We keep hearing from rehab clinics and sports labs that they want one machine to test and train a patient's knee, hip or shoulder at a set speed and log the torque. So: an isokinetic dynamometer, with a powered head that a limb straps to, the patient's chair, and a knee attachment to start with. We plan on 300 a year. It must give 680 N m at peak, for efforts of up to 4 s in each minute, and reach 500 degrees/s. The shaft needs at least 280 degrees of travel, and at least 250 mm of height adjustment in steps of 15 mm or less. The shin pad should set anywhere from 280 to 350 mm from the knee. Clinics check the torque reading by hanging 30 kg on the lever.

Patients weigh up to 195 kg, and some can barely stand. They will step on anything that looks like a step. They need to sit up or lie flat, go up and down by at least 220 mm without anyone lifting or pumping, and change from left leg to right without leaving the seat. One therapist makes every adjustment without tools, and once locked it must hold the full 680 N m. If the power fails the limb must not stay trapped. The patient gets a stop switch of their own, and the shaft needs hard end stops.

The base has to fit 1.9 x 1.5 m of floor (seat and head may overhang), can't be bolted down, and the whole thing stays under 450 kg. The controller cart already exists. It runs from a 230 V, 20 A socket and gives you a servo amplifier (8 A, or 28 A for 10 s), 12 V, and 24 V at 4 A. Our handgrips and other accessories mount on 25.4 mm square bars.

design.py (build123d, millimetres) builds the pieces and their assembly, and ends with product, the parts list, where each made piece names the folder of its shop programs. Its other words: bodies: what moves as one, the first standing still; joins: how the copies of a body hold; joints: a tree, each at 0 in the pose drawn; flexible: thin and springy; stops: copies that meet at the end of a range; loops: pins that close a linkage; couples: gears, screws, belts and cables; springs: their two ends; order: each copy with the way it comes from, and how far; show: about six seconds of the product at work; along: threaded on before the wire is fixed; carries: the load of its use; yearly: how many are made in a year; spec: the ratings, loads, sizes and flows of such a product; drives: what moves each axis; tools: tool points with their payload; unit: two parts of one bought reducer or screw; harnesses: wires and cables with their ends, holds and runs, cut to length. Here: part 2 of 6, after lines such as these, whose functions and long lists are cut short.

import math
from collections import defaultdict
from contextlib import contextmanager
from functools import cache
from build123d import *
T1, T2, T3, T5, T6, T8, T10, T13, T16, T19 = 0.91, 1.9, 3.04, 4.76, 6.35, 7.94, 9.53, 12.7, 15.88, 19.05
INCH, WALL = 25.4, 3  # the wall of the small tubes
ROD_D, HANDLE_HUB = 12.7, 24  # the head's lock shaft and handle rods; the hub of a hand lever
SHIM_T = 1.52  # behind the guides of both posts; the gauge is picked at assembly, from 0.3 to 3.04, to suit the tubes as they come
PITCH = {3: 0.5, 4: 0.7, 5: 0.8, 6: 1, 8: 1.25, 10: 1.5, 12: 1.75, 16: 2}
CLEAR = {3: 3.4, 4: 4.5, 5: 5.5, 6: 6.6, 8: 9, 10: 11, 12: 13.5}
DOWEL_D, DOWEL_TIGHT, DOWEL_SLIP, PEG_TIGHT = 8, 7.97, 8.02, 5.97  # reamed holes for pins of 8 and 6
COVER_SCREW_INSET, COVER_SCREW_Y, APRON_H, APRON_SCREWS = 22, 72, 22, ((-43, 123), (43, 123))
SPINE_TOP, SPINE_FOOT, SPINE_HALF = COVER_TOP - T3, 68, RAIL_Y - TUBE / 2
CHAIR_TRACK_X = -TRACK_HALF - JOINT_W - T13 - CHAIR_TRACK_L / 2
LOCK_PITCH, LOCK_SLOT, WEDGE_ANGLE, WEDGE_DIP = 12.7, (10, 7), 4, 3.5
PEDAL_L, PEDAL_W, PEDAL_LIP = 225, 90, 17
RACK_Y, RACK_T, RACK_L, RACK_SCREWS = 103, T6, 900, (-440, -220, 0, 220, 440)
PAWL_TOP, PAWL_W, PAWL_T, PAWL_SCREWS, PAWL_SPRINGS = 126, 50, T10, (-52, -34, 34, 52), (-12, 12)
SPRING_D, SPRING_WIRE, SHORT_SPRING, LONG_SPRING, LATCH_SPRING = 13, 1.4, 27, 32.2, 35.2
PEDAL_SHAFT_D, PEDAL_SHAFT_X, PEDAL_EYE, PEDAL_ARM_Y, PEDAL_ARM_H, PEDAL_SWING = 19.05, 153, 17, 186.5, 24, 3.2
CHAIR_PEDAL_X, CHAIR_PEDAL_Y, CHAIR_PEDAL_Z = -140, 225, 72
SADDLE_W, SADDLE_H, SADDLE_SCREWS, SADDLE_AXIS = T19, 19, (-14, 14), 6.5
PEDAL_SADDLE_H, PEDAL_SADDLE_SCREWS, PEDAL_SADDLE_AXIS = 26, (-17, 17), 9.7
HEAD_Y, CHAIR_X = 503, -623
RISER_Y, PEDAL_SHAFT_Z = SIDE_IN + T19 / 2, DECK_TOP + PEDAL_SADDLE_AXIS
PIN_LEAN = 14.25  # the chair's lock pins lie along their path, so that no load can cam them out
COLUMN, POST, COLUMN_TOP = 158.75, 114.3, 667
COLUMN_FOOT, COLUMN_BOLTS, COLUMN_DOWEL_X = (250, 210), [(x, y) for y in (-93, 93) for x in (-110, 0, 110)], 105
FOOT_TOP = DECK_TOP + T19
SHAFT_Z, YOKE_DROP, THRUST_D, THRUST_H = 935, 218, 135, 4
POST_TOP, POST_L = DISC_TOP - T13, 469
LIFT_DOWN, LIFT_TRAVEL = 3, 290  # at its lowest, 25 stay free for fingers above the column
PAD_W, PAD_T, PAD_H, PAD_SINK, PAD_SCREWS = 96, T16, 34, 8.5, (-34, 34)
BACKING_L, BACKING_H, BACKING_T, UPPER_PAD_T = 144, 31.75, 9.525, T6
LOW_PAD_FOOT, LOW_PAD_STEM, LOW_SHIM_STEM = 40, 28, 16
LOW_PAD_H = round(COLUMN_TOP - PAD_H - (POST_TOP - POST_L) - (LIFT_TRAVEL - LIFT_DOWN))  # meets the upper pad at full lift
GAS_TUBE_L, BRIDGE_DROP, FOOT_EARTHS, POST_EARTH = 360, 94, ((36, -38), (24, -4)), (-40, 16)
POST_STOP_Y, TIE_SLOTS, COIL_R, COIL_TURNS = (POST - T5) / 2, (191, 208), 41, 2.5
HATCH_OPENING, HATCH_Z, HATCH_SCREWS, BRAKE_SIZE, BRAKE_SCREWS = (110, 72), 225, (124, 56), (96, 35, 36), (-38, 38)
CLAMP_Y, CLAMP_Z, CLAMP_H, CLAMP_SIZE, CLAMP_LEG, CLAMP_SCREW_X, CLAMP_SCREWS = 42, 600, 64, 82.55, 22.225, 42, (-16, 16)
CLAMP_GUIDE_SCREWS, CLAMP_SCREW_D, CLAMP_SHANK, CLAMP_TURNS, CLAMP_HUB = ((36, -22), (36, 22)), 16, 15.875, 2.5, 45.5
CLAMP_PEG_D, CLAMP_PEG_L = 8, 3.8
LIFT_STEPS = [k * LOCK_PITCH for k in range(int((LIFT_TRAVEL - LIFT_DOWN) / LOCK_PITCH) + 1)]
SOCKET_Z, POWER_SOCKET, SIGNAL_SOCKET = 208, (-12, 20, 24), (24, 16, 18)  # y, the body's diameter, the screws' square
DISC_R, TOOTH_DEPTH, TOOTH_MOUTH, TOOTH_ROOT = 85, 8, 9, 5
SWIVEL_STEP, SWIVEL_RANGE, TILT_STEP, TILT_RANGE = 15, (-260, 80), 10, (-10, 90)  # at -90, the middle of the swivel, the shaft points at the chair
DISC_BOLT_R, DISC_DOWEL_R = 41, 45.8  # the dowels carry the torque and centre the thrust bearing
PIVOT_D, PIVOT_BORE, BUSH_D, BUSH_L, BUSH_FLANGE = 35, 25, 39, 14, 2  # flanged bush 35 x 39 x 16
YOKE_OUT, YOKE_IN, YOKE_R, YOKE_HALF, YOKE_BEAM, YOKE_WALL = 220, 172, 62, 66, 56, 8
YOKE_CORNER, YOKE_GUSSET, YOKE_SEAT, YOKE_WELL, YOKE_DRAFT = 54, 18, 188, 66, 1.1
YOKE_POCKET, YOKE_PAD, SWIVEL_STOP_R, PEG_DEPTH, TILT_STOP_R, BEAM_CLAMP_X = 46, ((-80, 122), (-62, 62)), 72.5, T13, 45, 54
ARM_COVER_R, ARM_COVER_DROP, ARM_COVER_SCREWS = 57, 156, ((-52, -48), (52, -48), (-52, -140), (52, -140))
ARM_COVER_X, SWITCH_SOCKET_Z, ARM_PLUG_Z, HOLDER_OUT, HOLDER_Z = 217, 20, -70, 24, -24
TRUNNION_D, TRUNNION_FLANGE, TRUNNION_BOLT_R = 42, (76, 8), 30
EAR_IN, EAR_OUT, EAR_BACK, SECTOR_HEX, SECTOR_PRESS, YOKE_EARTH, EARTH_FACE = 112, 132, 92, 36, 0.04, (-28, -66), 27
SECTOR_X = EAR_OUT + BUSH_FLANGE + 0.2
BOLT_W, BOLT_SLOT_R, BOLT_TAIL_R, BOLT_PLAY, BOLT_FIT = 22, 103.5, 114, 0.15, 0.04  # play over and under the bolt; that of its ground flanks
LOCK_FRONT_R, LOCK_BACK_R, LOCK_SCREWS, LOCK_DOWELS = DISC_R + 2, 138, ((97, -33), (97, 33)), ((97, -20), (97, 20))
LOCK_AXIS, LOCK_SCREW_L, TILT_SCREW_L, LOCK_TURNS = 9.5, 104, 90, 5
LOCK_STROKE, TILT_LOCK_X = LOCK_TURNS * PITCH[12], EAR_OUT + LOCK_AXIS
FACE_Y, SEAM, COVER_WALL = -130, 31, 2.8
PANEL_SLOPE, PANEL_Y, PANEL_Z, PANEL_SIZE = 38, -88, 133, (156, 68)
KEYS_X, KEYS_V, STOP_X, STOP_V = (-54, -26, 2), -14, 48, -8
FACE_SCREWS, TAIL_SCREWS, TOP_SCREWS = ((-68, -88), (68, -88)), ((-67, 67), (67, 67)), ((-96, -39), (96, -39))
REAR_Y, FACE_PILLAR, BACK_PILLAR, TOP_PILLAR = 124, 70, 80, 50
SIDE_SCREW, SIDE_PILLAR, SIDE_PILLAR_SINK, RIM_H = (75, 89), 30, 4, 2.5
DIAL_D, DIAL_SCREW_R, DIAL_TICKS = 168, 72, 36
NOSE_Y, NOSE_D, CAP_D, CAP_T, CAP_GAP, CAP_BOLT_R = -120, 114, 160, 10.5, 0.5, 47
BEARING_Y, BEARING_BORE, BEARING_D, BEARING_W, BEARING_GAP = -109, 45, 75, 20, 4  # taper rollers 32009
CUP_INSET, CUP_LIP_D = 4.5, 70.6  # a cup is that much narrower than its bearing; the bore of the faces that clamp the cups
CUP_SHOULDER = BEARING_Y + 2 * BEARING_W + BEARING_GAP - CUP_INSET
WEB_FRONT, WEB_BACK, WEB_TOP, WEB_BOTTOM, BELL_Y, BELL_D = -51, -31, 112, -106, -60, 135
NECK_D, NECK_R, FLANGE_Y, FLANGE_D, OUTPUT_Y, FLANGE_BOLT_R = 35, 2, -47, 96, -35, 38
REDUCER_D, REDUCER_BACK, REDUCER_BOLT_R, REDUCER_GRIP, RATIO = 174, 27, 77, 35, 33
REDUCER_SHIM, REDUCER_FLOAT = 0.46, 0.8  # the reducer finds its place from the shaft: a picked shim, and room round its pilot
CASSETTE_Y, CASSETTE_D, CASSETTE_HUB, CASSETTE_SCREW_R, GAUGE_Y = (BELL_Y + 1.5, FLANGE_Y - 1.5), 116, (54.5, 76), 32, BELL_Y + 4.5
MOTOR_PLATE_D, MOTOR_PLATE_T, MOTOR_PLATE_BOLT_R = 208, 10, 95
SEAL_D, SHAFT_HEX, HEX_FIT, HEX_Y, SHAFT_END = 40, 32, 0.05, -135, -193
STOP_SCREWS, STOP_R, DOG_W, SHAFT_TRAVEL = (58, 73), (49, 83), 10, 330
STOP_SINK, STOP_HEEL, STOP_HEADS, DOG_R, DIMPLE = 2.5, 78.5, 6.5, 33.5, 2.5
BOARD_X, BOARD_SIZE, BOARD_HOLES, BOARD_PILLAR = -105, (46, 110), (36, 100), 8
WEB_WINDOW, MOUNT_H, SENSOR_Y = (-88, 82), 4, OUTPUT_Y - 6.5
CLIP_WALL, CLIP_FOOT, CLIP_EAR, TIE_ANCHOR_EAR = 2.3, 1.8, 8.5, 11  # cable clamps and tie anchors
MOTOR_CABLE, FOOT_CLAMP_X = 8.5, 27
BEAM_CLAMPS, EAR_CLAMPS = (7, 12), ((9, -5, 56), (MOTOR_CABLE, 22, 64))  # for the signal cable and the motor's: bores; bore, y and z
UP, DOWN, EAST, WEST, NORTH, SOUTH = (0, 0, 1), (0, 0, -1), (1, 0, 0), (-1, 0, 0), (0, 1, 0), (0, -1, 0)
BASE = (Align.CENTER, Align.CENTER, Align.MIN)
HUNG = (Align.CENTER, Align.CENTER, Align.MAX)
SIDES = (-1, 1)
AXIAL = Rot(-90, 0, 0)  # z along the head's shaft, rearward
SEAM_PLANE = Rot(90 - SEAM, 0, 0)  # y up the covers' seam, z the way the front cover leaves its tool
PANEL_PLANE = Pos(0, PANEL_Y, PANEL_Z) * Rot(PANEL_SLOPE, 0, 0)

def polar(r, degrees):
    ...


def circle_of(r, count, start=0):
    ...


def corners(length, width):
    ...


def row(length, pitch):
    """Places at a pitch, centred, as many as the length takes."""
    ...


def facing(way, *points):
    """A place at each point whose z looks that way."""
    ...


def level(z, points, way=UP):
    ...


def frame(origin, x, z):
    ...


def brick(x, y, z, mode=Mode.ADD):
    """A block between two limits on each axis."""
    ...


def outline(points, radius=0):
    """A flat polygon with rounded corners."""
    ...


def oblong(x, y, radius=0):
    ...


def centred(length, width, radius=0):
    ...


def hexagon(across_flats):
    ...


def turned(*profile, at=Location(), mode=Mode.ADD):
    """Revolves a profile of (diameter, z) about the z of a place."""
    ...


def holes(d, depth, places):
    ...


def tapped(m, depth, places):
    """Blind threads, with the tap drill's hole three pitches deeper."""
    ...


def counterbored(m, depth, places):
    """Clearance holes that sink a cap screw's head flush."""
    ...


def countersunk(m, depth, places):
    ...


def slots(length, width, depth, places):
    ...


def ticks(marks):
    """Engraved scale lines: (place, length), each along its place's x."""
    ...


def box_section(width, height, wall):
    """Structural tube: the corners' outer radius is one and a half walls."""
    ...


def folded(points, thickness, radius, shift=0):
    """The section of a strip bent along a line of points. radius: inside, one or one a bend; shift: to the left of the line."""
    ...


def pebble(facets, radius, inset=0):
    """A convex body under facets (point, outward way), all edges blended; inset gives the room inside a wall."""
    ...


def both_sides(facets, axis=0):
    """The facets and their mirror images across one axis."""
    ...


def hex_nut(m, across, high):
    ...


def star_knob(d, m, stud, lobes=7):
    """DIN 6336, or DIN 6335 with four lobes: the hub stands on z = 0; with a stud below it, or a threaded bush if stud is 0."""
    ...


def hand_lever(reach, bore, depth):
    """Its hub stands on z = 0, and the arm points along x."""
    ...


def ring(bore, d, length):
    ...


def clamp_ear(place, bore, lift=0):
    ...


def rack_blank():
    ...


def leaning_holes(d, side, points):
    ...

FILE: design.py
def chair_rack(side):
    """Both have one blank; the side says which face is drilled from"""
    phase = (CHAIR_X - CHAIR_TRACK_X) % LOCK_PITCH
    with BuildPart() as rack:
        add(rack_blank())
        leaning_holes(DOWEL_D + 0.5, side, [(x + phase, RACK_Y, 0) for x in row(RACK_L - 30, LOCK_PITCH)])
        countersunk(5, RACK_T, level(side * RACK_T / 2, [(x, COVER_SCREW_Y) for x in RACK_SCREWS], (0, 0, side)))
    return rack.part


def make_left_rack():
    return chair_rack(1)


def make_right_rack():
    return chair_rack(-1)


def chair_pawl(side):
    """Its long foot under the pedal arm takes the pin's moment: 800 N on a screw at the rated torque"""
    below = SPINE_TOP - RACK_T / 2 - (PAWL_TOP - PAWL_T / 2)
    toe, instep = PAWL_SCREWS[-1] + 9, PEDAL_ARM_Y - 7
    half = [(PAWL_W / 2, RACK_Y - 11), (PAWL_W / 2, instep), (toe, instep), (toe, PEDAL_ARM_Y + 9)]
    with BuildPart() as pawl:
        extrude(outline(half + [(-x, y) for x, y in half[::-1]], 1.2), -PAWL_T)
        leaning_holes(DOWEL_TIGHT, side, [(side * below * math.tan(math.radians(PIN_LEAN)), RACK_Y, -PAWL_T / 2)])
        holes(4, PAWL_T, level(0, [(0, RISER_Y)]))
        holes(SPRING_D + 1, PAWL_T - T6, level(-PAWL_T, [(x, RISER_Y) for x in PAWL_SPRINGS], DOWN))
        holes(6, PAWL_T, level(0, [(x, PEDAL_ARM_Y) for x in PAWL_SCREWS]))
    return pawl.part


def make_left_pawl():
    return chair_pawl(1)


def make_right_pawl():
    return chair_pawl(-1)


def make_pedal_shaft():
    """Under 150 to 700 N on one pedal, the far pawl's pin drops 7.4 or more; it leaves its rack at 6."""
    with BuildPart() as shaft:
        Cylinder(PEDAL_SHAFT_D / 2, 2 * PEDAL_ARM_Y + T13)
    return shaft.part


def make_pedal_arm():
    x, z, eye, top, heel = PEDAL_SHAFT_X, PEDAL_SHAFT_Z, PEDAL_EYE, PAWL_TOP + PEDAL_ARM_H, CHAIR_PEDAL_X
    shape = [(x + eye, z + eye), (x - eye, z + eye), (x - eye, top), (heel - 14, top), (heel - 14, CHAIR_PEDAL_Z), (heel + 14, CHAIR_PEDAL_Z), (heel + 14, PAWL_TOP), (x + eye, PAWL_TOP)]
    with BuildPart() as arm:
        extrude(Plane.XZ * outline(shape, 4), T13 / 2, both=True)
        holes(PEDAL_SHAFT_D + 0.15, T13, facing(NORTH, (x, T13 / 2, z)))
        holes(CLEAR[6], PEDAL_ARM_H, level(top, [(x, 0) for x in PAWL_SCREWS]))
    return arm.part


def make_pedal_stub():
    with BuildPart() as stub:
        brick((-INCH / 2, INCH / 2), (PEDAL_ARM_Y - T13 / 2, CHAIR_PEDAL_Y + PEDAL_W - 20), (-T13, 0))
    return stub.part


def saddle(axis, height, screws):
    """Holds a turning rod against a plate."""
    with BuildPart() as block:
        extrude(Plane.XZ * oblong((screws[0] - 7, screws[1] + 7), (0, height), 1.5), SADDLE_W / 2, both=True)
        slots(4 * axis, 2 * axis, SADDLE_W, [frame((0, SADDLE_W / 2, 0), UP, NORTH)])
        counterbored(6, height, level(height, [(x, 0) for x in screws]))
    return block.part


def make_saddle():
    return saddle(SADDLE_AXIS, SADDLE_H, SADDLE_SCREWS)


def make_pedal_saddle():
    return saddle(PEDAL_SADDLE_AXIS, PEDAL_SADDLE_H, PEDAL_SADDLE_SCREWS)


# Head column


def make_diamond_pin():
    """The column's second dowel bears only across the line to the first, so that their pitch needn't match; z = 0 is the deck's top"""
    relief = outline([(side * x, y) for side in SIDES for x, y in ((0.5, -5), (3, 0), (0.5, 5))[::side]])
    with BuildPart() as pin:
        turned((0, -14), (DOWEL_D - 1, -14), (DOWEL_D, -12.5), (DOWEL_D, 0), (DOWEL_D - 0.01, 0), (DOWEL_D - 0.01, 8), (DOWEL_D - 2, 10), (0, 10))
        extrude(centred(12, 12) - relief, 10, mode=Mode.SUBTRACT)
    return pin.part


def make_column_foot():
    """Its two dowel holes are drilled and reamed from below after welding."""
    with BuildPart() as foot:
        extrude(centred(*COLUMN_FOOT, 3), T19)
        counterbored(10, T19, level(T19, COLUMN_BOLTS))
        holes(DOWEL_SLIP, T19, level(T19, [(side * COLUMN_DOWEL_X, 0) for side in SIDES]))
        holes(8, T19, level(T19, [(0, 0)]))
        holes(5, T19, level(T19, FOOT_EARTHS))
    return foot.part


def round_the_column(half, points):
    """Places (across, z) on all four faces of a square tube."""
    return [Rot(0, 0, turn) * place for turn in range(0, 360, 90) for place in facing(EAST, *[(half, y, z) for y, z in points])]


def socket_place(y):
    return frame((COLUMN / 2, y, SOCKET_Z), UP, EAST)


def hatch_place():
    """On the column's face toward the chair: y up, z out."""
    return frame((-COLUMN / 2, 0, HATCH_Z), SOUTH, WEST)


def clamp_guide_screws(x):
    return facing(EAST, *[(x, y, CLAMP_Z + z) for y, z in CLAMP_GUIDE_SCREWS])


def make_column():
    """The tube is bought with its inner weld bead scarfed off"""
    with BuildPart() as column:
        extrude(Pos(0, 0, FOOT_TOP) * box_section(COLUMN, COLUMN, T5), COLUMN_TOP - FOOT_TOP)
        countersunk(5, T5, round_the_column(COLUMN / 2, [(y, COLUMN_TOP - PAD_H / 2) for y in PAD_SCREWS]))
        holes(CLEAR[10], T5, facing(NORTH, *[(CLAMP_SCREW_X, COLUMN / 2, CLAMP_Z + z) for z in CLAMP_SCREWS]))
        holes(CLEAR[8], T5, clamp_guide_screws(COLUMN / 2))
        holes(CLAMP_SCREW_D + 1, T5, facing(EAST, (COLUMN / 2, CLAMP_Y, CLAMP_Z)))
        for y, body, square in (POWER_SOCKET, SIGNAL_SOCKET):
            holes(body + 0.5, T5, [socket_place(y)])
            holes(3, T5, on(socket_place(y), corners(square, square)))
        extrude(hatch_place() * centred(*HATCH_OPENING, 10), -T5, mode=Mode.SUBTRACT)
        holes(4, T5, on(hatch_place(), corners(*HATCH_SCREWS)))
    return column.part


def brake_screws():
    return level(T2, [(x, SOCKET_Z - HATCH_Z) for x in BRAKE_SCREWS])


def make_hatch():
    """Behind it lie the earth studs and the cables' ties; it carries the dynamic brake, whose earthed case lies on a patch left bare"""
    with BuildPart() as hatch:
        extrude(centred(HATCH_SCREWS[0] + 14, HATCH_OPENING[1] + 8, 6), T2)
        holes(CLEAR[4], T2, level(T2, corners(*HATCH_SCREWS)) + brake_screws())
    return hatch.part


def make_dynamic_brake():
    """Unless its coil is fed, its contacts join the motor's three phases through resistors"""
    with BuildPart() as brake:
        extrude(centred(*BRAKE_SIZE[:2], 4), -BRAKE_SIZE[2])
        holes(4, 6, level(0, [(x, 0) for x in BRAKE_SCREWS]))
    return brake.part


def make_clamp_nut_plate():
    """Inside the column, for the clamp block's screws; it goes in once the lower pads have passed"""
    with BuildPart() as plate:
        brick((-INCH / 2, INCH / 2), (-T13, 0), (-26, 26))
        holes(10, T13, facing(NORTH, *[(0, 0, z) for z in CLAMP_SCREWS]))
    return plate.part


def make_clamp_guide():
    """Inside the column; it takes the side load off the clamp screw's thread. It finds its place on the shank before its two screws are tightened"""
    edge = CLAMP_GUIDE_SCREWS[0][0] - 7
    with BuildPart() as guide:
        brick((-T13, 0), (edge, edge + 31.75), (CLAMP_Z - CLAMP_H / 2, CLAMP_Z + CLAMP_H / 2))
        holes(8, T13, clamp_guide_screws(0))
        holes(CLAMP_SCREW_D, T13, facing(EAST, (0, CLAMP_Y, CLAMP_Z)))
    return guide.part


def foot_clamp():
    """On a post stop's inner face."""
    return frame((FOOT_CLAMP_X, -T6 / 2, sum(TIE_SLOTS) / 2), EAST, SOUTH)


def make_post_stop():
    """The post lands on two of them; the cables are tied through the slots, and the motor cable's screen is clamped to a patch left bare"""
    with BuildPart() as stop:
        brick((-22, FOOT_CLAMP_X + 11), (-T6 / 2, T6 / 2), (FOOT_TOP, POST_TOP - POST_L - LIFT_DOWN))
        slots(22, 6, T6, [frame((0, T6 / 2, z), EAST, NORTH) for z in TIE_SLOTS])
        holes(5, T6, [clamp_ear(foot_clamp(), MOTOR_CABLE)])
    return stop.part


def post_marks():
    """The height is read at the collar: a line for each seat of the clamp screw."""
    collar = COLUMN_TOP + T3 - POST_TOP + POST_L
    return [(frame((-7, POST / 2, collar - lift), EAST, NORTH), 8 if k % 2 else 14) for k, lift in enumerate(LIFT_STEPS)]


def post_earth():
    """Inside the post's open foot, in a corner that the cables' coil leaves free"""
    return frame((POST / 2 - T5, *POST_EARTH), UP, WEST)


def make_head_post():
    with BuildPart() as post:
        extrude(box_section(POST, POST, T5), POST_L)
        holes(6, T5, round_the_column(POST / 2, [(0, LOW_PAD_H / 2 + z) for z in PAD_SCREWS]))
        holes(CLAMP_PEG_D + 0.3, T5, facing(EAST, *[(POST / 2, CLAMP_Y, CLAMP_Z - POST_TOP + POST_L - lift) for lift in LIFT_STEPS]))  # the clamp screw's seats
        holes(5, T5, [post_earth()])
        ticks(post_marks())
    return post.part


def make_post_bridge():
    """The gas spring pushes on its middle, under the head's weight; its top is z = 0"""
    with BuildPart() as bridge:
        Box(POST - 2 * T5 - 0.2, INCH, T13, align=HUNG)
        holes(CLEAR[8], T13, level(0, [(0, 0)]))
    return bridge.part


def disc_dowels():
    return circle_of(DISC_DOWEL_R, 4, 22.5)


def make_post_plug():
    """Its dowel holes are drilled after welding, through the swivel disc that stays with it"""
    size = POST - 2 * T5 - 0.2
    with BuildPart() as plug:
        extrude(centred(size, size, 4), -T19)
        holes(60, T19, level(0, [(0, 0)]))
        holes(8, T19, level(0, circle_of(DISC_BOLT_R, 4)))
        holes(DOWEL_SLIP, T19, level(0, disc_dowels()))
    return plug.part


def upper_pad_screws():
    return facing(EAST, *[(0, y, -PAD_H / 2) for y in PAD_SCREWS])


def make_pad_backing():
    """A mitred bar that takes an upper pad's load to the column's corners"""
    half = [(0, BACKING_L / 2), (-BACKING_T, BACKING_L / 2 - BACKING_T)]
    with BuildPart() as backing:
        extrude(outline(half + [(x, -y) for x, y in half[::-1]]), -BACKING_H)
        holes(5, BACKING_T, upper_pad_screws())
        tapped(4, 11, level(0, [(-BACKING_T / 2, 0)]))
    return backing.part


def make_upper_pad():
    """It hangs with its shim on the ends of the backing's screws, and the post shuts it in"""
    with BuildPart() as pad:
        brick((-UPPER_PAD_T, 0), (-PAD_W / 2, PAD_W / 2), (-PAD_H, 0))
        holes(5.1, UPPER_PAD_T, upper_pad_screws())
    return pad.part


def make_lower_pad():
    """Its foot bears near the post's corners; its stem passes the clamp and ends the lift"""
    with BuildPart() as pad:
        brick((0, PAD_T), (-PAD_W / 2, PAD_W / 2), (0, LOW_PAD_FOOT))
        brick((0, PAD_T), (-LOW_PAD_STEM / 2, LOW_PAD_STEM / 2), (0, LOW_PAD_H))
        holes(CLEAR[6], PAD_T, facing(EAST, *[(PAD_T, 0, LOW_PAD_H / 2 + z) for z in PAD_SCREWS]))
        holes(13, PAD_SINK, facing(EAST, *[(PAD_T, 0, LOW_PAD_H / 2 + z) for z in PAD_SCREWS]))
    return pad.part


def make_pad_shim():
    with BuildPart() as shim:
        extrude(centred(PAD_W, PAD_H, 2), SHIM_T)
        holes(CLEAR[6], SHIM_T, level(SHIM_T, [(x, 0) for x in PAD_SCREWS]))
    return shim.part


def make_lower_shim():
    """Its outer holes clear the end of the post's earth stud, either way round"""
    screws_at = [(0, LOW_PAD_H / 2 + z) for z in PAD_SCREWS]
    half = [(PAD_W / 2, 1), (PAD_W / 2, LOW_PAD_FOOT), (LOW_SHIM_STEM / 2, LOW_PAD_FOOT), (LOW_SHIM_STEM / 2, screws_at[1][1] + LOW_SHIM_STEM / 2)]
    with BuildPart() as shim:
        extrude(outline(half + [(-x, y) for x, y in half[::-1]], 2), SHIM_T)
        holes(CLEAR[6], SHIM_T, level(SHIM_T, screws_at + [(side * POST_EARTH[0], POST_EARTH[1]) for side in SIDES]))
    return shim.part


def make_pad_washer():
    return ring(6.4, 12, 1.6)


def collar_screws():
    return circle_of(COLUMN / 2 - T5 - BACKING_T / 2, 4)


def make_column_collar():
    with BuildPart() as collar:
        extrude(centred(COLUMN, COLUMN, 1.5 * T5), T3)
        extrude(centred(POST + 1.5, POST + 1.5, 1.5 * T5), T3, mode=Mode.SUBTRACT)
        countersunk(4, T3, level(T3, collar_screws()))
    return collar.part


def make_gas_spring_rod():
    """600 N at the top and about 800 N at the bottom, under 700 N of post, yoke and head"""
    with BuildPart() as rod:
        turned((0, -10), (8, -10), (8, 0), (10, 0), (10, GAS_TUBE_L + 15), (0, GAS_TUBE_L + 15))
    return rod.part


def make_gas_spring_tube():
    with BuildPart() as tube:
        turned((0, -12), (8, -12), (8, 0), (22, 0), (22, -GAS_TUBE_L), (10.1, -GAS_TUBE_L), (10.1, -30), (0, -30))
    return tube.part


def make_clamp_block():
    """Sits round the column's corner; its own outer corner is the origin."""
    corner = COLUMN / 2 + CLAMP_LEG
    with BuildPart() as block:
        extrude(outline([(0, 0), (CLAMP_SIZE, 0), (CLAMP_SIZE, CLAMP_LEG), (CLAMP_LEG, CLAMP_LEG), (CLAMP_LEG, CLAMP_SIZE), (0, CLAMP_SIZE)]), CLAMP_H / 2, both=True)
        counterbored(10, CLAMP_LEG, facing(SOUTH, *[(corner - CLAMP_SCREW_X, 0, z) for z in CLAMP_SCREWS]))
        counterbored(8, CLAMP_LEG, facing(WEST, *[(0, corner - y, z) for y, z in CLAMP_GUIDE_SCREWS]))
        holes(12, CLAMP_LEG, facing(WEST, (0, corner - CLAMP_Y, 0)))
    return block.part


CLAMP_SHOULDER = (COLUMN - POST) / 2 - CLAMP_TURNS * PITCH[12]


def make_clamp_screw():
    """Its peg stands in a hole of the post, and its end, z = 0, presses the post onto the pads; when the peg is free, the shoulder meets the clamp block"""
    neck, end = CLAMP_SHOULDER + 4.5, CLAMP_HUB + 18
    with BuildPart() as screw:
        turned((0, -CLAMP_PEG_L), (CLAMP_PEG_D - 1.6, -CLAMP_PEG_L), (CLAMP_PEG_D, 0.8 - CLAMP_PEG_L), (CLAMP_PEG_D, 0), (CLAMP_SHANK, 0), (CLAMP_SHANK, CLAMP_SHOULDER),
               (9.5, CLAMP_SHOULDER), (9.5, neck), (12, neck), (12, end - 1.2), (9.6, end), (0, end))
    return screw.part


def make_lift_lever():
    return hand_lever(92, 12, 18)


def make_earth_stud():
    with BuildPart() as stud:
        turned((0, -6), (5, -6), (5, 12), (0, 12))
        extrude(hexagon(8), 3)
        extrude(Pos(0, 0, 4.5) * hexagon(8), 4.5)
    return stud.part


def panel_socket(body, square, barrel):
    """It is wired first, and then screwed on by its flange."""
    with BuildPart() as socket:
        turned((0, -8), (body, -8), (body, 0), (barrel, 0), (barrel, 16), (0, 16))
        extrude(centred(square + 8, square + 8, 3), 2)
        holes(CLEAR[3], 2, level(2, corners(square, square)))
    return socket.part


def cable_plug(barrel, length):
    with BuildPart() as plug:
        turned((barrel, 0), (barrel + 5, 0), (barrel + 5, 16), (barrel + 2, 18), (barrel + 2, length - 14), (0.7 * barrel, length), (0, length), (0, 11), (barrel, 11))
    return plug.part


def make_power_socket():
    return panel_socket(*POWER_SOCKET[1:], 23)


def make_power_plug():
    return cable_plug(23, 48)


def make_signal_socket():
    return panel_socket(*SIGNAL_SOCKET[1:], 12)


def make_signal_plug():
    return cable_plug(12, 44)


# Swivel


def tooth_gaps(angles, depth):
    root = DISC_R - TOOTH_DEPTH
    mouth = (TOOTH_MOUTH + (TOOTH_MOUTH - TOOTH_ROOT) / TOOTH_DEPTH) / 2
    gap = outline([(root, -TOOTH_ROOT / 2), (DISC_R + 1, -mouth), (DISC_R + 1, mouth), (root, TOOTH_ROOT / 2)])
    extrude([(Rot(0, 0, angle) * gap).face() for angle in angles], depth, mode=Mode.SUBTRACT)


def swivel_stops():
    touch = 2 * math.degrees(math.asin(3 / SWIVEL_STOP_R))
    return [polar(SWIVEL_STOP_R, end + side * touch) for side, end in zip(SIDES, SWIVEL_RANGE)]


def make_swivel_disc():
    with BuildPart() as disc:
        Cylinder(DISC_R, T13, align=BASE)
        tooth_gaps([sum(SWIVEL_RANGE) / 2 + angle for angle in row(SWIVEL_RANGE[1] - SWIVEL_RANGE[0], SWIVEL_STEP)], T13)
        holes(THRUST_D + 0.4, 1, level(T13, [(0, 0)]))  # seat of the thrust bearing
        holes(PIVOT_D, T13, level(T13, [(0, 0)]))
        counterbored(8, T13, level(T13 - 1, circle_of(DISC_BOLT_R, 4)))
        holes(PEG_TIGHT, T13, level(T13, swivel_stops()))
        holes(DOWEL_TIGHT, T13, level(T13, disc_dowels()))
    return disc.part


SPINDLE_NUT_Z = T13 + THRUST_H + BUSH_L + BUSH_FLANGE + 0.05


def make_spindle():
    """Hollow for the wires; pressed into the swivel disc from below"""
    top, seat, journal = SPINDLE_NUT_Z + 9, PIVOT_D + 0.05, PIVOT_D - 0.04
    with BuildPart() as spindle:
        turned((PIVOT_BORE + 6, -6), (49, -6), (50, -5.5), (50, 0), (seat, 0), (seat, T13 - 1), (journal, T13), (journal, top - 1), (journal - 2, top),
               (PIVOT_BORE + 3, top), (PIVOT_BORE, top - 3), (PIVOT_BORE, -3))
    return spindle.part


def lock_nut(m, d, high):
    with BuildPart() as nut:
        turned((m, 0), (d - 6, 0), (d, 1.5), (d, high), (m, high))
        with PolarLocations(d / 2, 4):
            Box(4, 5, high, align=BASE, mode=Mode.SUBTRACT)
    return nut.part


def make_spindle_nut():
    return lock_nut(PIVOT_D, 52, 8)


def make_thrust_race():
    return ring(100, THRUST_D, THRUST_H + 1)


def make_thrust_washer():
    return ring(100, THRUST_D, 1)


def make_pivot_bush():
    with BuildPart() as bush:
        turned((PIVOT_D, -BUSH_L), (BUSH_D - 1, -BUSH_L), (BUSH_D, 1 - BUSH_L), (BUSH_D, 0), (47, 0), (47, BUSH_FLANGE), (PIVOT_D, BUSH_FLANGE))
    return bush.part


def bolt_channel():
    """Its end stops the bolt when the tooth is free."""
    return oblong((LOCK_FRONT_R - 14, BOLT_TAIL_R + LOCK_STROKE), (-BOLT_W / 2, BOLT_W / 2), 6.5)


def make_lock_body():
    half = [(LOCK_FRONT_R, 43), (LOCK_FRONT_R + 18, 43), (LOCK_BACK_R, 16)]
    with BuildPart() as body:
        extrude(outline(half + [(x, -y) for x, y in half[::-1]], 3), T19)
        extrude(bolt_channel(), T16 + 2 * BOLT_PLAY, mode=Mode.SUBTRACT)
        holes(12, 20, facing(EAST, (LOCK_BACK_R, 0, LOCK_AXIS)))
        counterbored(8, T19, level(T19, LOCK_SCREWS))
        holes(DOWEL_TIGHT, T19, level(T19, LOCK_DOWELS))
    return body.part


def make_lock_bolt(flank=(BOLT_W - BOLT_FIT) / 2):
    """Its wedge beds in a tooth gap; the lock screw's button lies in its T-slot"""
    root, flare = DISC_R - TOOTH_DEPTH, (TOOTH_MOUTH - TOOTH_ROOT) / TOOTH_DEPTH
    wedge = [(r, (TOOTH_ROOT + flare * (r - root)) / 2) for r in (root + 0.5, DISC_R + 0.6)]
    shank = [(DISC_R + 0.6, flank), (BOLT_TAIL_R + 5 - flank, flank), (BOLT_TAIL_R, 5)]
    slot = [(BOLT_TAIL_R, 3.5), (BOLT_SLOT_R + 4.4, 3.5), (BOLT_SLOT_R + 4.4, 5.2), (BOLT_SLOT_R, 5.2)]
    half = wedge + shank + slot
    with BuildPart() as bolt:
        extrude(outline(half + [(x, -y) for x, y in half[::-1]]), T16)
    return bolt.part


def lock_screw(length):
    """Its button pushes the bolt home and draws it back; the thread locks itself."""
    with BuildPart() as screw:
        turned((0, 0), (8.5, 0), (9.5, 0.5), (9.5, 4), (6.4, 4), (6.4, 11), (9.5, 11), (12, 12.25), (12, 44), (ROD_D, 45), (ROD_D, length - 24), (12, length - 23),
               (12, length - 1.2), (9.6, length), (0, length))
    return screw.part


def make_lock_screw():
    return lock_screw(LOCK_SCREW_L)


def make_tilt_screw():
    return lock_screw(TILT_SCREW_L)


def make_lock_knob():
    return star_knob(63, 12, 0, lobes=4)


# Yoke, from the tilt axis


def arm_outline(radius, drop, half=None):
    """An arm seen from the side: round at the top."""
    half = half or radius
    lean = math.degrees(math.atan2(half - radius, drop))
    with BuildSketch() as side:
        with BuildLine():
            Polyline(polar(radius, 180 - lean), (-half, -drop), (half, -drop), polar(radius, lean))
            ThreePointArc(polar(radius, lean), (0, radius), polar(radius, 180 - lean))
        make_face()
        if half == radius:
            fillet(side.vertices().group_by(Axis.Y)[0], 10)
    return side.sketch


def arm_rim(part, radius):
    """The edges that run round the arms and along the beam."""
    rim = [edge for edge in part.edges() if all(math.hypot(p.Y, max(p.Z, 0)) > radius - 0.1 for p in (edge @ 0, edge @ 0.5, edge @ 1))]
    return [edge for edge in rim if edge.center().Z < -1 or abs((edge % 0.5).X) < 0.9]


@cache
def yoke_body(stock):
    """The outside, drafted both ways from the parting at y = 0."""
    under, inside = 3 - YOKE_DROP, YOKE_BEAM - YOKE_DROP
    half = [(YOKE_OUT - YOKE_CORNER, under), (YOKE_OUT, under + YOKE_CORNER - 6), (YOKE_OUT, 100), (YOKE_IN, 100), (YOKE_IN, inside + YOKE_GUSSET), (YOKE_IN - YOKE_GUSSET, inside)]
    with BuildPart() as body:
        extrude(Plane.XZ * outline(half + [(-x, z) for x, z in half[::-1]], 14), YOKE_HALF + 4, taper=YOKE_DRAFT)
        extrude(Plane.YZ * arm_outline(YOKE_R, YOKE_DROP + 10, YOKE_HALF), YOKE_OUT + 5, both=True, mode=Mode.INTERSECT)
        fillet(arm_rim(body, YOKE_R), 4)
        mirror(about=Plane.XZ)
        (x0, x1), (_, y1) = YOKE_PAD
        extrude(Plane.XZ * oblong((x0, x1), (-YOKE_DROP - 1.5 - stock, under + 5)), y1, taper=YOKE_DRAFT, both=True)
        with Locations(*[(side * 92, 0, inside - 2) for side in SIDES]):
            Cone(13, 9, 14, align=BASE)
    return body.part


@cache
def yoke_core(stock):
    """The wires' way through the beam and up both arms, with the core's prints."""
    floor, roof, wall = YOKE_WALL + 3 - YOKE_DROP, YOKE_BEAM - YOKE_WALL - YOKE_DROP, YOKE_SEAT - 3
    half = [(162, floor), (YOKE_OUT - 10, -163), (YOKE_OUT - 10, 10 - ARM_COVER_DROP), (YOKE_OUT + 40, 10 - ARM_COVER_DROP), (YOKE_OUT + 40, 70), (wall, 70), (wall, -143), (158, roof)]
    with BuildPart() as core:
        extrude(Plane.XZ * outline(half + [(-x, z) for x, z in half[::-1]], 5), YOKE_POCKET + 2, taper=YOKE_DRAFT)
        extrude(Plane.YZ * arm_outline(YOKE_POCKET, YOKE_DROP + 20), YOKE_OUT + 50, both=True, mode=Mode.INTERSECT)
        fillet(arm_rim(core, YOKE_POCKET), 3)
        mirror(about=Plane.XZ)
        turned((0, roof - 3), (YOKE_WELL, roof - 3), (YOKE_WELL, roof + 45), (0, roof + 45))
        turned((0, floor - 2), (92, floor - 2), (74, BUSH_L + 1.5 - YOKE_DROP), (0, BUSH_L + 1.5 - YOKE_DROP), mode=Mode.SUBTRACT)
        for side in SIDES:
            turned((0, wall - 2), (85, wall - 2), (85, wall - 0.2), (79, wall + 2.6), (79, YOKE_SEAT + stock), (0, YOKE_SEAT + stock), at=Rot(0, side * 90, 0), mode=Mode.SUBTRACT)
    return core.part


def arm_face(side, x):
    """A place on an arm: z outward, y up."""
    return frame((side * x, 0, 0), (0, side, 0), (side, 0, 0))


def on(place, points):
    return [place * Pos(*point) for point in points]


def yoke_earth():
    """A bare spot face in the left arm's pocket"""
    return arm_face(-1, YOKE_SEAT - 4.5) * Pos(*YOKE_EARTH)


def beam_clamps():
    """Under the beam's roof, where fingers reach through the well: place and bore"""
    return [(frame((-BEAM_CLAMP_X, side * 11, YOKE_BEAM - YOKE_WALL - 0.22 - YOKE_DROP), (-side, 0, 0), (0, -0.02 * side, -1)), bore) for side, bore in zip(SIDES, BEAM_CLAMPS)]


def beam_clamp_screws():
    return [clamp_ear(place, bore, -YOKE_WALL) * Rot(180, 0, 0) for place, bore in beam_clamps()]


def arm_anchors():
    """In the left arm's pocket, for the thin wires only"""
    return [frame((2.77 - YOKE_SEAT, side * 11, -105), UP, (-1, -0.02 * side, 0)) for side in SIDES]

def make_yoke():
    """A356-T6: solution treated, quenched and aged before it is machined"""
    with BuildPart() as yoke:
        add(yoke_body(0))
        add(yoke_core(0), mode=Mode.SUBTRACT)
        split(bisect_by=Plane.XY.offset(-YOKE_DROP))
        holes(BUSH_D, BUSH_L + 2, level(-YOKE_DROP, [(0, 0)], DOWN))
        holes(THRUST_D + 0.4, 1, level(-YOKE_DROP, [(0, 0)], DOWN))
        holes(50, 2, level(BUSH_L + 2 - YOKE_DROP, [(0, 0)]))
        holes(8, 13, level(-YOKE_DROP, LOCK_SCREWS, DOWN))
        holes(DOWEL_SLIP, 13, level(-YOKE_DROP, LOCK_DOWELS, DOWN))
        holes(PEG_TIGHT, 13, level(-YOKE_DROP, [(SWIVEL_STOP_R, 0)], DOWN))
        for side in SIDES:
            extrude(arm_face(side, ARM_COVER_X) * arm_outline(ARM_COVER_R + 0.5, ARM_COVER_DROP + 0.5), 5, mode=Mode.SUBTRACT)
            holes(TRUNNION_D, 20, [arm_face(side, YOKE_SEAT)])
            holes(8, 20, on(arm_face(side, YOKE_SEAT), circle_of(TRUNNION_BOLT_R, 6)))
            holes(DOWEL_SLIP, 20, on(arm_face(side, YOKE_SEAT), circle_of(TRUNNION_BOLT_R, 2, 30)))
            tapped(4, 11, on(arm_face(side, ARM_COVER_X), ARM_COVER_SCREWS))
        holes(EARTH_FACE, 4, [yoke_earth() * Pos(0, 0, 4)])
        tapped(5, 6.5, [yoke_earth()])
        countersunk(5, YOKE_WALL + 1, [place * Pos(0, 0, 0.03) for place in beam_clamp_screws()])
        tapped(4, 8, [place * Pos(-TIE_ANCHOR_EAR, 0, 0) for place in arm_anchors()])
    return yoke.part


def arm_cover(d, z):
    with BuildPart() as cover:
        extrude(arm_outline(ARM_COVER_R, ARM_COVER_DROP), T2)
        holes(CLEAR[4], T2, level(T2, ARM_COVER_SCREWS))
        holes(d, T2, level(T2, [(0, z)]))
    return cover.part


def make_left_arm_cover():
    return arm_cover(10.3, SWITCH_SOCKET_Z)


def make_right_arm_cover():
    return arm_cover(19, ARM_PLUG_Z)


def hole_plug(d, grip):
    with BuildPart() as plug:
        turned((0, 2), (d, 2), (d + 5, 0.6), (d + 5, 0), (d, 0), (d, -grip), (d + 1, -grip - 0.2), (d - 1, -grip - 3), (d - 3, -grip - 3), (d - 3, 0), (0, 0))
    return plug.part


def make_arm_plug():
    return hole_plug(19, T2)


def make_well_plug():
    return hole_plug(YOKE_WELL, YOKE_WALL + 0.8)


def trunnion_blank():
    flange, top, seat, journal = TRUNNION_FLANGE[0], YOKE_SEAT + TRUNNION_FLANGE[1], TRUNNION_D - 0.03, PIVOT_D - 0.05
    tip, step = EAR_OUT - BUSH_L - 2, SECTOR_X - 0.1
    with BuildPart() as blank:
        turned((PIVOT_BORE + 4, tip), (journal - 2, tip), (journal, tip + 2), (journal, step), (seat - 2, step), (seat, step + 1), (seat, YOKE_SEAT), (flange, YOKE_SEAT),
               (flange, top - 0.5), (flange - 1, top), (PIVOT_BORE + 10, top), (PIVOT_BORE, top - 8), (PIVOT_BORE, tip + 4))
    return blank.part


def make_trunnion():
    """Hollow for the wires; z is the distance from the head's middle"""
    top = YOKE_SEAT + TRUNNION_FLANGE[1]
    with BuildPart() as trunnion:
        add(trunnion_blank())
        extrude(Pos(0, 0, SECTOR_X - 0.1) * (centred(50, 50) - hexagon(SECTOR_HEX + SECTOR_PRESS)), T13 + 0.1, mode=Mode.SUBTRACT)
        holes(CLEAR[8], TRUNNION_FLANGE[1], level(top, circle_of(TRUNNION_BOLT_R, 6)))
        holes(DOWEL_TIGHT, TRUNNION_FLANGE[1], level(top, circle_of(TRUNNION_BOLT_R, 2, 30)))
    return trunnion.part


def make_tilt_sector():
    """Pressed onto the right trunnion's hexagon; x rearward, y up"""
    first, last = 90 - SEAM - TILT_RANGE[1], 90 - SEAM - TILT_RANGE[0]
    with BuildPart() as sector:
        with BuildSketch():
            with BuildLine():
                Polyline(polar(DISC_R, first - 9), polar(32, first - 75), polar(32, last + 75), polar(DISC_R, last + 9))
                ThreePointArc(polar(DISC_R, first - 9), polar(DISC_R, first), polar(DISC_R, last + 9))
            make_face()
            Circle(32.5)
            SlotArc(Edge.make_circle(TILT_STOP_R, start_angle=first + 0.7, end_angle=last - 0.7), DOWEL_D + 1.2, mode=Mode.SUBTRACT)
        extrude(amount=T13, dir=UP)
        extrude(hexagon(SECTOR_HEX), T13, mode=Mode.SUBTRACT)
        tooth_gaps(range(first, last + 1, TILT_STEP), T13)
    return sector.part


def make_switch_holder():
    """x out from the arm's cover; the shelf's top is z = 0."""
    drop = ARM_COVER_SCREWS[0][1] - HOLDER_Z
    with BuildPart() as holder:
        extrude(Plane.XZ * folded([(T2 / 2, drop - 8), (T2 / 2, -T2 / 2), (HOLDER_OUT + 18, -T2 / 2)], T2, T2), 18, both=True)
        holes(26.4, T2, level(0, [(HOLDER_OUT, 0)]))
        brick((HOLDER_OUT, HOLDER_OUT + 18), (-6, 6), (-T2, 0), Mode.SUBTRACT)  # lets the lead out
        holes(CLEAR[4], T2, facing(EAST, (T2, 0, drop)))
    return holder.part


def make_hand_switch():
    with BuildPart() as switch:
        turned((0, -58), (13, -58), (26, -6), (26, 0), (32, 0), (32, 14), (18, 15), (18, 20), (0, 21))
    return switch.part


def make_switch_socket():
    with BuildPart() as socket:
        turned((0, -12), (10, -12), (10, 0), (13, 0), (13, 3), (8, 3), (8, -4), (0, -4))
    return socket.part


def make_switch_nut():
    return hex_nut(10, 13, 3)


def make_switch_plug():
    with BuildPart() as plug:
        turned((0, -6), (8, -6), (8, 0), (17, 0), (17, 14), (13, 17), (0, 17))
        turned((0, 0), (12, 0), (9, 34), (0, 34), at=Pos(0, 0, 9) * Rot(90, 0, 0))
    return plug.part


# Head covers


@cache
def head_skin(inset):
    """A raised nose on wider shoulders; every facet draws away from the slanted seam."""
    up, out = Vector(0, *polar(1, 90 - SEAM)), Vector(0, *polar(1, 180 - SEAM))
    brow, chin, slope = (0, 0.25, 1), (0, -0.57, -0.82), (0, *polar(1, 90 + PANEL_SLOPE))

    def ridge(height, radius, *ways):
        """Facets that blend in a ridge on the seam."""
        return [(up * height + Vector(way).normalized() * radius, way) for way in ways]

    flanks = [((166, 0, 0), tuple(Vector(EAST) + up * 0.035 + out * draft)) for draft in (0.05, -0.05)]
    shoulders = both_sides(flanks + [((166, 76, 0), (1, 1, -0.15))]) + [
        ((0, -102, 0), SOUTH), ((0, -102, 99), slope), ((0, 0, 168), UP), *ridge(151, 20, brow, (0, 1, 1)),
        ((0, REAR_Y, 0), NORTH), ((0, REAR_Y, -50), (0, 0.77, -0.64)), *ridge(-147, 20, chin, (0, 0.1, -1))]
    nose = both_sides([((124, FACE_Y, 0), (1, -0.62, 0.04)), ((143, -100, 0), (1, -0.03, 0.06)), ((122, FACE_Y, 100), (0.8, -0.37, 0.47))]) + [
        ((0, FACE_Y, 0), SOUTH), ((0, PANEL_Y, PANEL_Z), slope), ((0, 0, WEB_TOP + TOP_PILLAR + COVER_WALL), UP), *ridge(151, 17, brow), *ridge(-147, 17, chin), (out * -14, tuple(-out))]
    with BuildPart() as skin:
        add(pebble(shoulders, 20, inset))
        add(pebble(nose, 14, inset))
        foot, brim = DIAL_D + 1 + 0.6 * inset, DIAL_D + 22 - 0.6 * inset
        turned((foot, -1), (foot, 0), (foot + 8, RIM_H), (brim - 8, RIM_H), (brim, 0), (brim, -1), at=frame((0, FACE_Y + inset, 0), EAST, SOUTH))  # the dial's rim
        for place in face_screws() + back_screws():  # dimples for the screws
            turned((0, -inset), (15 + inset, -inset), (36 + 3.1 * inset, 10), (0, 10), at=place, mode=Mode.SUBTRACT)
    return skin.part


def face_screws():
    return facing(SOUTH, *[(x, WEB_FRONT - FACE_PILLAR - COVER_WALL, z) for x, z in FACE_SCREWS])


def back_screws():
    return facing(NORTH, *[(x, REDUCER_BACK + MOTOR_PLATE_T + BACK_PILLAR + COVER_WALL, z) for x, z in TAIL_SCREWS])


def top_screws():
    return level(WEB_TOP + TOP_PILLAR + COVER_WALL, TOP_SCREWS)


def side_pillar(lift=0):
    """On the chassis's left ear, for the rear cover's flank."""
    return facing(WEST, (SIDE_PILLAR_SINK - EAR_OUT - lift, *SIDE_SCREW))


def panel_holes():
    return [(x, KEYS_V) for x in KEYS_X] + [(STOP_X, STOP_V)]


def from_seam(places):
    return [SEAM_PLANE.inverse() * place for place in places]


def cover_notches():
    """In the seam, round both trunnions and the tilt lock's screw: side, place, diameter, depth."""
    return [("-X", (4 - YOKE_IN, 0, 0), 50, 10), ("+X", (YOKE_IN - 4, 0, 0), 50, 10), ("+Y", (TILT_LOCK_X, 176, 0), 16, 32)]


def head_cover(keep):
    with BuildPart() as cover:
        add(SEAM_PLANE.inverse() * head_skin(0))
        add(SEAM_PLANE.inverse() * head_skin(COVER_WALL), mode=Mode.SUBTRACT)
        brick((-300, 300), (-300, 300), (keep * 0.3, -keep * 300), Mode.SUBTRACT)
        for way, (_, at, d, depth) in zip((WEST, EAST, NORTH), cover_notches()):
            holes(d, depth, facing(way, at))
    return cover.part


def make_front_cover():
    with BuildPart() as cover:
        add(head_cover(1))
        holes(CAP_D + 2, 5, from_seam(facing(SOUTH, (0, FACE_Y - 1, 0))))
        holes(16.5, 5, from_seam(on(PANEL_PLANE, panel_holes())))
        holes(CLEAR[5], 5, from_seam(face_screws() + top_screws()))
    return cover.part


def make_rear_cover():
    with BuildPart() as cover:
        add(head_cover(-1))
        holes(CLEAR[5], 5, from_seam(back_screws() + side_pillar(SIDE_PILLAR + 4)))
    return cover.part


def make_button_panel():
    with BuildPart() as panel:
        extrude(centred(*PANEL_SIZE, 5), 1.21)
        holes(16.3, 1.21, level(1.21, panel_holes()))
    return panel.part


def make_push_button():
    with BuildPart() as button:
        turned((0, -20), (13, -20), (13, -12), (16, -12), (16, 0), (19, 0), (18, 2.5), (14, 2.5), (13.5, 5), (0, 5.5))
    return button.part


def make_stop_button():
    with BuildPart() as button:
        turned((0, -22), (14, -22), (14, -12), (16, -12), (16, 0), (21, 0), (21, 5), (16, 5), (16, 8), (30, 8), (30, 12), (24, 15), (12, 16.5), (0, 17))
    return button.part


def make_button_nut():
    return hex_nut(16, 19, 3)


def dial_marks():
    return [(Pos(0, 0, T3) * Rot(0, 0, k * 360 / DIAL_TICKS) * Pos(36, 0), 24 if k % 3 else 30) for k in range(2, DIAL_TICKS - 1)]


def make_dial():
    with BuildPart() as dial:
        turned((SEAL_D + 3, 0), (DIAL_D, 0), (DIAL_D, T3), (SEAL_D + 3, T3))
        extrude(stop_outline(0.5, 12), T3, mode=Mode.SUBTRACT)
        holes(CLEAR[4], T3, level(T3, circle_of(DIAL_SCREW_R, 3, 60)))
        ticks(dial_marks())
    return dial.part


def stop_outline(play=0, beyond=0):
    """Its flanks lie flat on the dog's at both ends of the travel."""
    half = math.radians(180 - SHAFT_TRAVEL / 2)
    flank = [(r, r * math.tan(half) + (play - DOG_W / 2) / math.cos(half)) for r in (STOP_R[0] - play, STOP_R[1] + beyond)]
    return outline(flank + [(x, -y) for x, y in flank[::-1]], 3.2 + play)


def make_shaft_stop():
    """It stands in a pocket of the bearing cap, whose wall takes the dog's 12 kN"""
    with BuildPart() as stop:
        extrude(stop_outline(), T19)
        holes(CLEAR[8], T19, level(T19, [(r, 0) for r in STOP_SCREWS]))
        holes(14, STOP_HEADS, level(T19, [(r, 0) for r in STOP_SCREWS]))
        brick((STOP_HEEL, STOP_R[1]), (-STOP_R[0], STOP_R[0]), (0, STOP_SINK), Mode.SUBTRACT)  # over the cover's edge
    return stop.part


# The drive in the head


def chassis_core():
    """The bore and the bell behind it, with a print at each end."""
    with BuildPart() as core:
        turned((0, NOSE_Y - 30), (58, NOSE_Y - 30), (63, BELL_Y), (BELL_D - 13, BELL_Y), (BELL_D - 5, BELL_Y + 4), (BELL_D - 3.5, WEB_FRONT), (BELL_D - 6, 0), (0, 0), at=AXIAL)
    return core.part


@cache
def chassis_casting(stock):
    """A web with the bearing nose in front and an ear for each trunnion behind; it parts at the web's front."""
    out = EAR_OUT + 5.5
    ear = [((out - 1, WEB_BACK, 0), (1, 0.02, 0)), ((EAR_IN - 1, WEB_BACK, 0), (-1, 0.02, 0)), ((0, WEB_BACK, WEB_TOP - 1), (0, 0.02, 1)),
           ((0, 0, -38), (0, 0.45, -1)), ((0, 40, -10), (0, 1, -0.75)), ((0, EAR_BACK, 0), NORTH), ((0, WEB_BACK - 10, 0), SOUTH)]
    with BuildPart() as casting:
        extrude(AXIAL * Pos(0, 0, WEB_FRONT) * oblong((-out, out), (-WEB_TOP - 2, -WEB_BOTTOM), 5), WEB_BACK + 2 - WEB_FRONT, taper=1.2)
        add(pebble(ear, 4))
        add(pebble(ear, 4).mirror(Plane.YZ))
        blends = oblong((-EAR_IN, EAR_IN), (WEB_BACK, WEB_BACK + 7)) - outline([(side * (EAR_IN - 0.9 + 0.02 * y), WEB_BACK + y) for side, y in ((-1, 1.9), (1, 1.9), (1, 30), (-1, 30))], 4)
        extrude(Pos(0, 0, -44) * blends, 150)  # at the ears' roots
        turned((0, NOSE_Y - stock), (NOSE_D - 0.05 * stock, NOSE_Y - stock), (NOSE_D + 2, -82), (NOSE_D + 12, -75), (152, -72), (160, -64), (162, WEB_FRONT - 3), (168, WEB_FRONT), (0, WEB_FRONT), at=AXIAL)
        add(chassis_core(), mode=Mode.SUBTRACT)
        turned((0, WEB_FRONT - 1), (28, WEB_FRONT - 1), (30, WEB_BACK + 3), (0, WEB_BACK + 3), at=Pos(WEB_WINDOW[0], 0, WEB_WINDOW[1]) * AXIAL, mode=Mode.SUBTRACT)
    return casting.part


def tilt_lock():
    """On the right ear's face: x up the seam."""
    return arm_face(1, EAR_OUT) * Rot(0, 0, 90 - SEAM)


def board_place(lift):
    return frame((BOARD_X, WEB_FRONT - lift, 0), EAST, SOUTH)


def cap_dowels():
    """They pass the shaft stop's torque on to the chassis."""
    return circle_of(CAP_BOLT_R, 2, 60)


def cassette_screws():
    return circle_of(CASSETTE_SCREW_R, 2, 22.5)


def inside_ear(y, z, way):
    """A place on the left ear's drafted inner face, with x along (y, z) of the way."""
    return frame((1 - EAR_IN - 0.02 * (y - WEB_BACK), y, z), (-0.02 * way[0], *way), (1, 0.02, 0))


def ear_clamps():
    """Place and bore; the motor cable's lies on a patch left bare."""
    return [(inside_ear(y, z, (side, 2)), bore) for side, (bore, y, z) in zip(SIDES, EAR_CLAMPS)]


def make_chassis():
    with BuildPart() as chassis:
        add(chassis_casting(0))
        brick((-EAR_OUT, EAR_OUT), (-200, 200), (-200, 200), Mode.INTERSECT)
        pilot, seat = BELL_D + REDUCER_FLOAT, WEB_BACK - REDUCER_SHIM
        turned((0, NOSE_Y), (BEARING_D, NOSE_Y), (BEARING_D, CUP_SHOULDER), (CUP_LIP_D, CUP_SHOULDER), (CUP_LIP_D, BELL_Y + 1), (0, BELL_Y + 1), at=AXIAL, mode=Mode.SUBTRACT)
        turned((0, OUTPUT_Y - 1), (pilot, OUTPUT_Y - 1), (pilot, seat), (REDUCER_D + 3, seat), (REDUCER_D + 3, 0), (0, 0), at=AXIAL, mode=Mode.SUBTRACT)
        holes(BUSH_D, 24, [arm_face(side, EAR_OUT) for side in SIDES])
        holes(8, 24, on(tilt_lock(), LOCK_SCREWS))
        holes(DOWEL_SLIP, 24, on(tilt_lock(), [*LOCK_DOWELS, (TILT_STOP_R, 0)]))
        tapped(8, 17, on(AXIAL * Pos(0, 0, seat), circle_of(REDUCER_BOLT_R, 8, 22.5)))
        tapped(6, 14, facing(SOUTH, *[(x, NOSE_Y, z) for x, z in circle_of(CAP_BOLT_R, 6, 30)]))
        holes(DOWEL_SLIP, 12, facing(SOUTH, *[(x, NOSE_Y, z) for x, z in cap_dowels()]))
        tapped(5, 10, facing(SOUTH, *[(x, WEB_FRONT, z) for x, z in FACE_SCREWS]))
        tapped(3, 7, on(board_place(0), corners(*BOARD_HOLES)))
        holes(13, 2, level(WEB_TOP + 2, TOP_SCREWS))
        tapped(5, 10, level(WEB_TOP, TOP_SCREWS))
        holes(12, 52, level(WEB_TOP + 2, [(0, SENSOR_Y)]))  # the angle sensor
        holes(13, SIDE_PILLAR_SINK, side_pillar(SIDE_PILLAR_SINK))
        tapped(5, 10, side_pillar())
        holes(7, 26, level(86, [(0, GAUGE_Y)]))  # the gauge lead
        holes(5, 24, [clamp_ear(place, bore, 1) for place, bore in ear_clamps()])
        holes(6, 26, level(-86, [(0, GAUGE_Y)], DOWN))  # the set screw that keeps the cassette from turning
    return chassis.part


def make_output_shaft():
    shoulder = BEARING_Y + 2 * BEARING_W + BEARING_GAP
    with BuildPart() as shaft:
        turned((0, SHAFT_END), (31, SHAFT_END), (36.5, SHAFT_END + 2), (36.5, HEX_Y), (SEAL_D - 1.5, HEX_Y), (SEAL_D, HEX_Y + 2), (SEAL_D, NOSE_Y), (BEARING_BORE - 2, NOSE_Y), (BEARING_BORE, NOSE_Y + 1),
               (BEARING_BORE, shoulder), (53, shoulder), (53, shoulder + 3), (NECK_D, shoulder + 3), (NECK_D, FLANGE_Y), (FLANGE_D, FLANGE_Y), (FLANGE_D, OUTPUT_Y),
               (39.98, OUTPUT_Y), (39.98, OUTPUT_Y + 2), (39, OUTPUT_Y + 2.5), (0, OUTPUT_Y + 2.5))
        fillet(shaft.edges().filter_by(GeomType.CIRCLE).filter_by(lambda edge: math.isclose(edge.radius, NECK_D / 2)), NECK_R)
        extrude(Pos(0, 0, SHAFT_END) * (centred(50, 50) - hexagon(SHAFT_HEX - HEX_FIT)), HEX_Y - SHAFT_END, mode=Mode.SUBTRACT)
        counterbored(8, OUTPUT_Y - FLANGE_Y, level(FLANGE_Y, circle_of(FLANGE_BOLT_R, 8), DOWN))
        tapped(10, 26, level(SHAFT_END, [(0, 0)], DOWN))
        holes(3, OUTPUT_Y - FLANGE_Y, level(OUTPUT_Y, cassette_screws()))
        holes(6.2, DIMPLE, facing(SOUTH, (0, -SHAFT_HEX / 2, HEX_Y - T13 / 2)))  # in one flat only, for the stop dog's screw
    return shaft.part


def make_gauge_bridge():
    with BuildPart() as bridge:
        turned((NECK_D, 0), (NECK_D + 0.6, 0), (NECK_D + 0.6, 10), (NECK_D, 10))
        brick((-2, 2), (-NECK_D, 0), (0, 10), Mode.SUBTRACT)
    return bridge.part


CASSETTE = "clock spring cassette 54.5 x 116 x 11.5, 5 ways, 1.5 turns each way, with a screened lead"


def cassette_joint(play):
    """The line on which the cassette's hub turns in its case; the flat cable's spiral stays undrawn."""
    d, (front, rear) = CASSETTE_HUB[1] + 2 * play, CASSETTE_Y
    return [(d, front), (d, front + 2.5 - play), (d + 8, front + 2.5 - play), (d + 8, rear - 2.5 + play), (d, rear - 2.5 + play)]


def make_cassette_case():
    with BuildPart() as case:
        turned(*cassette_joint(0.15), (CASSETTE_HUB[1] + 0.3, CASSETTE_Y[1]), (CASSETTE_D, CASSETTE_Y[1]), (CASSETTE_D, CASSETTE_Y[0]))
        brick((-3.05, 3.05), (CASSETTE_D / 2 - 5, CASSETTE_D), CASSETTE_Y, Mode.SUBTRACT)
    return case.part


def make_cassette_hub():
    with BuildPart() as hub:
        turned(*cassette_joint(0), (CASSETTE_HUB[1], FLANGE_Y), (CASSETTE_HUB[0], FLANGE_Y), (CASSETTE_HUB[0], CASSETTE_Y[0]))
        counterbored(3, FLANGE_Y - CASSETTE_Y[0], level(CASSETTE_Y[0], cassette_screws(), DOWN))
    return hub.part


def make_magnet_ring():
    return ring(FLANGE_D + 0.04, 104, 8)


def make_angle_sensor():
    with BuildPart() as sensor:
        turned((0, 0), (11, 0), (12, 0.5), (12, 66), (0, 66))
    return sensor.part


def make_bearing_cup():
    with BuildPart() as cup:
        turned((70, CUP_INSET), (BEARING_D, CUP_INSET), (BEARING_D, BEARING_W), (62, BEARING_W))
    return cup.part


def make_bearing_cone():
    with BuildPart() as cone:
        turned((BEARING_BORE, 0), (60, 0), (69.92, CUP_INSET), (62.96, 18), (52, BEARING_W), (BEARING_BORE, BEARING_W))
    return cone.part


def make_cup_spacer():
    return ring(66, BEARING_D - 0.2, BEARING_GAP)


def make_bearing_nut():
    return lock_nut(BEARING_BORE, 65, 10)


def make_bearing_cap():
    """z runs forward from the chassis's nose. Its flange stays clear of the nose, so that its screws clamp the cups"""
    reach, spigot = NOSE_Y - BEARING_Y - CUP_INSET, BEARING_D - 0.06
    with BuildPart() as cap:
        turned((CUP_LIP_D, reach), (spigot - 0.6, reach), (spigot, reach + 0.5), (spigot, CAP_GAP), (CAP_D, CAP_GAP), (CAP_D, CAP_T - 0.5), (CAP_D - 1, CAP_T), (53, CAP_T), (52, CAP_T - 1), (52, CAP_T - 7.5),
               (46, CAP_T - 7.5), (46, 0), (CUP_LIP_D, 0))
        counterbored(6, CAP_T, level(CAP_T, circle_of(CAP_BOLT_R, 6, 30)))
        holes(4, CAP_T, level(CAP_T, circle_of(DIAL_SCREW_R, 3, 60)))
        holes(8, CAP_T, level(CAP_T, [(r, 0) for r in STOP_SCREWS]))
        holes(DOWEL_TIGHT, CAP_T, level(CAP_T, cap_dowels()))
        extrude(Pos(0, 0, CAP_T) * stop_outline(0.1, 6), -STOP_SINK, mode=Mode.SUBTRACT)
    return cap.part


def make_shaft_seal():
    with BuildPart() as seal:
        turned((49, 0), (52, 0), (52, 7), (42, 7), (SEAL_D, 3), (SEAL_D, 1.5), (44, 1.5), (45, 5), (49, 5))
    return seal.part


REDUCER = "cycloidal reducer size 170, 33:1, 500 N m rated, 1200 N m peak, 1 arcmin, sealed"
MOTOR = "axial-flux servo motor 170 x 50, 230 V 2.2 kW, 7 N m rated, 25 N m peak, 3000 rpm, with serial encoder and thermal protector"


def make_reducer_case():
    back = REDUCER_BACK
    with BuildPart() as case:
        turned((112, OUTPUT_Y), (BELL_D - 1, OUTPUT_Y), (BELL_D - 0.03, OUTPUT_Y + 0.5), (BELL_D - 0.03, WEB_BACK), (REDUCER_D, WEB_BACK), (REDUCER_D, back - 12), (MOTOR_PLATE_D, back - 12), (MOTOR_PLATE_D, back),
               (120, back), (120, back - 4), (32.1, back - 4), (32.1, -10), (112, -10))
        holes(CLEAR[8], back - WEB_BACK, level(back, circle_of(REDUCER_BOLT_R, 8, 22.5)))
        holes(14, back - WEB_BACK - REDUCER_GRIP, level(back, circle_of(REDUCER_BOLT_R, 8, 22.5)))
        holes(6, 12, level(back, circle_of(MOTOR_PLATE_BOLT_R, 6)))
    return case.part


def make_reducer_shim():
    with BuildPart() as shim:
        add(ring(BELL_D + 1, REDUCER_D + 2, REDUCER_SHIM))
        holes(CLEAR[8] + 0.5, REDUCER_SHIM, level(REDUCER_SHIM, circle_of(REDUCER_BOLT_R, 8, 22.5)))
    return shim.part
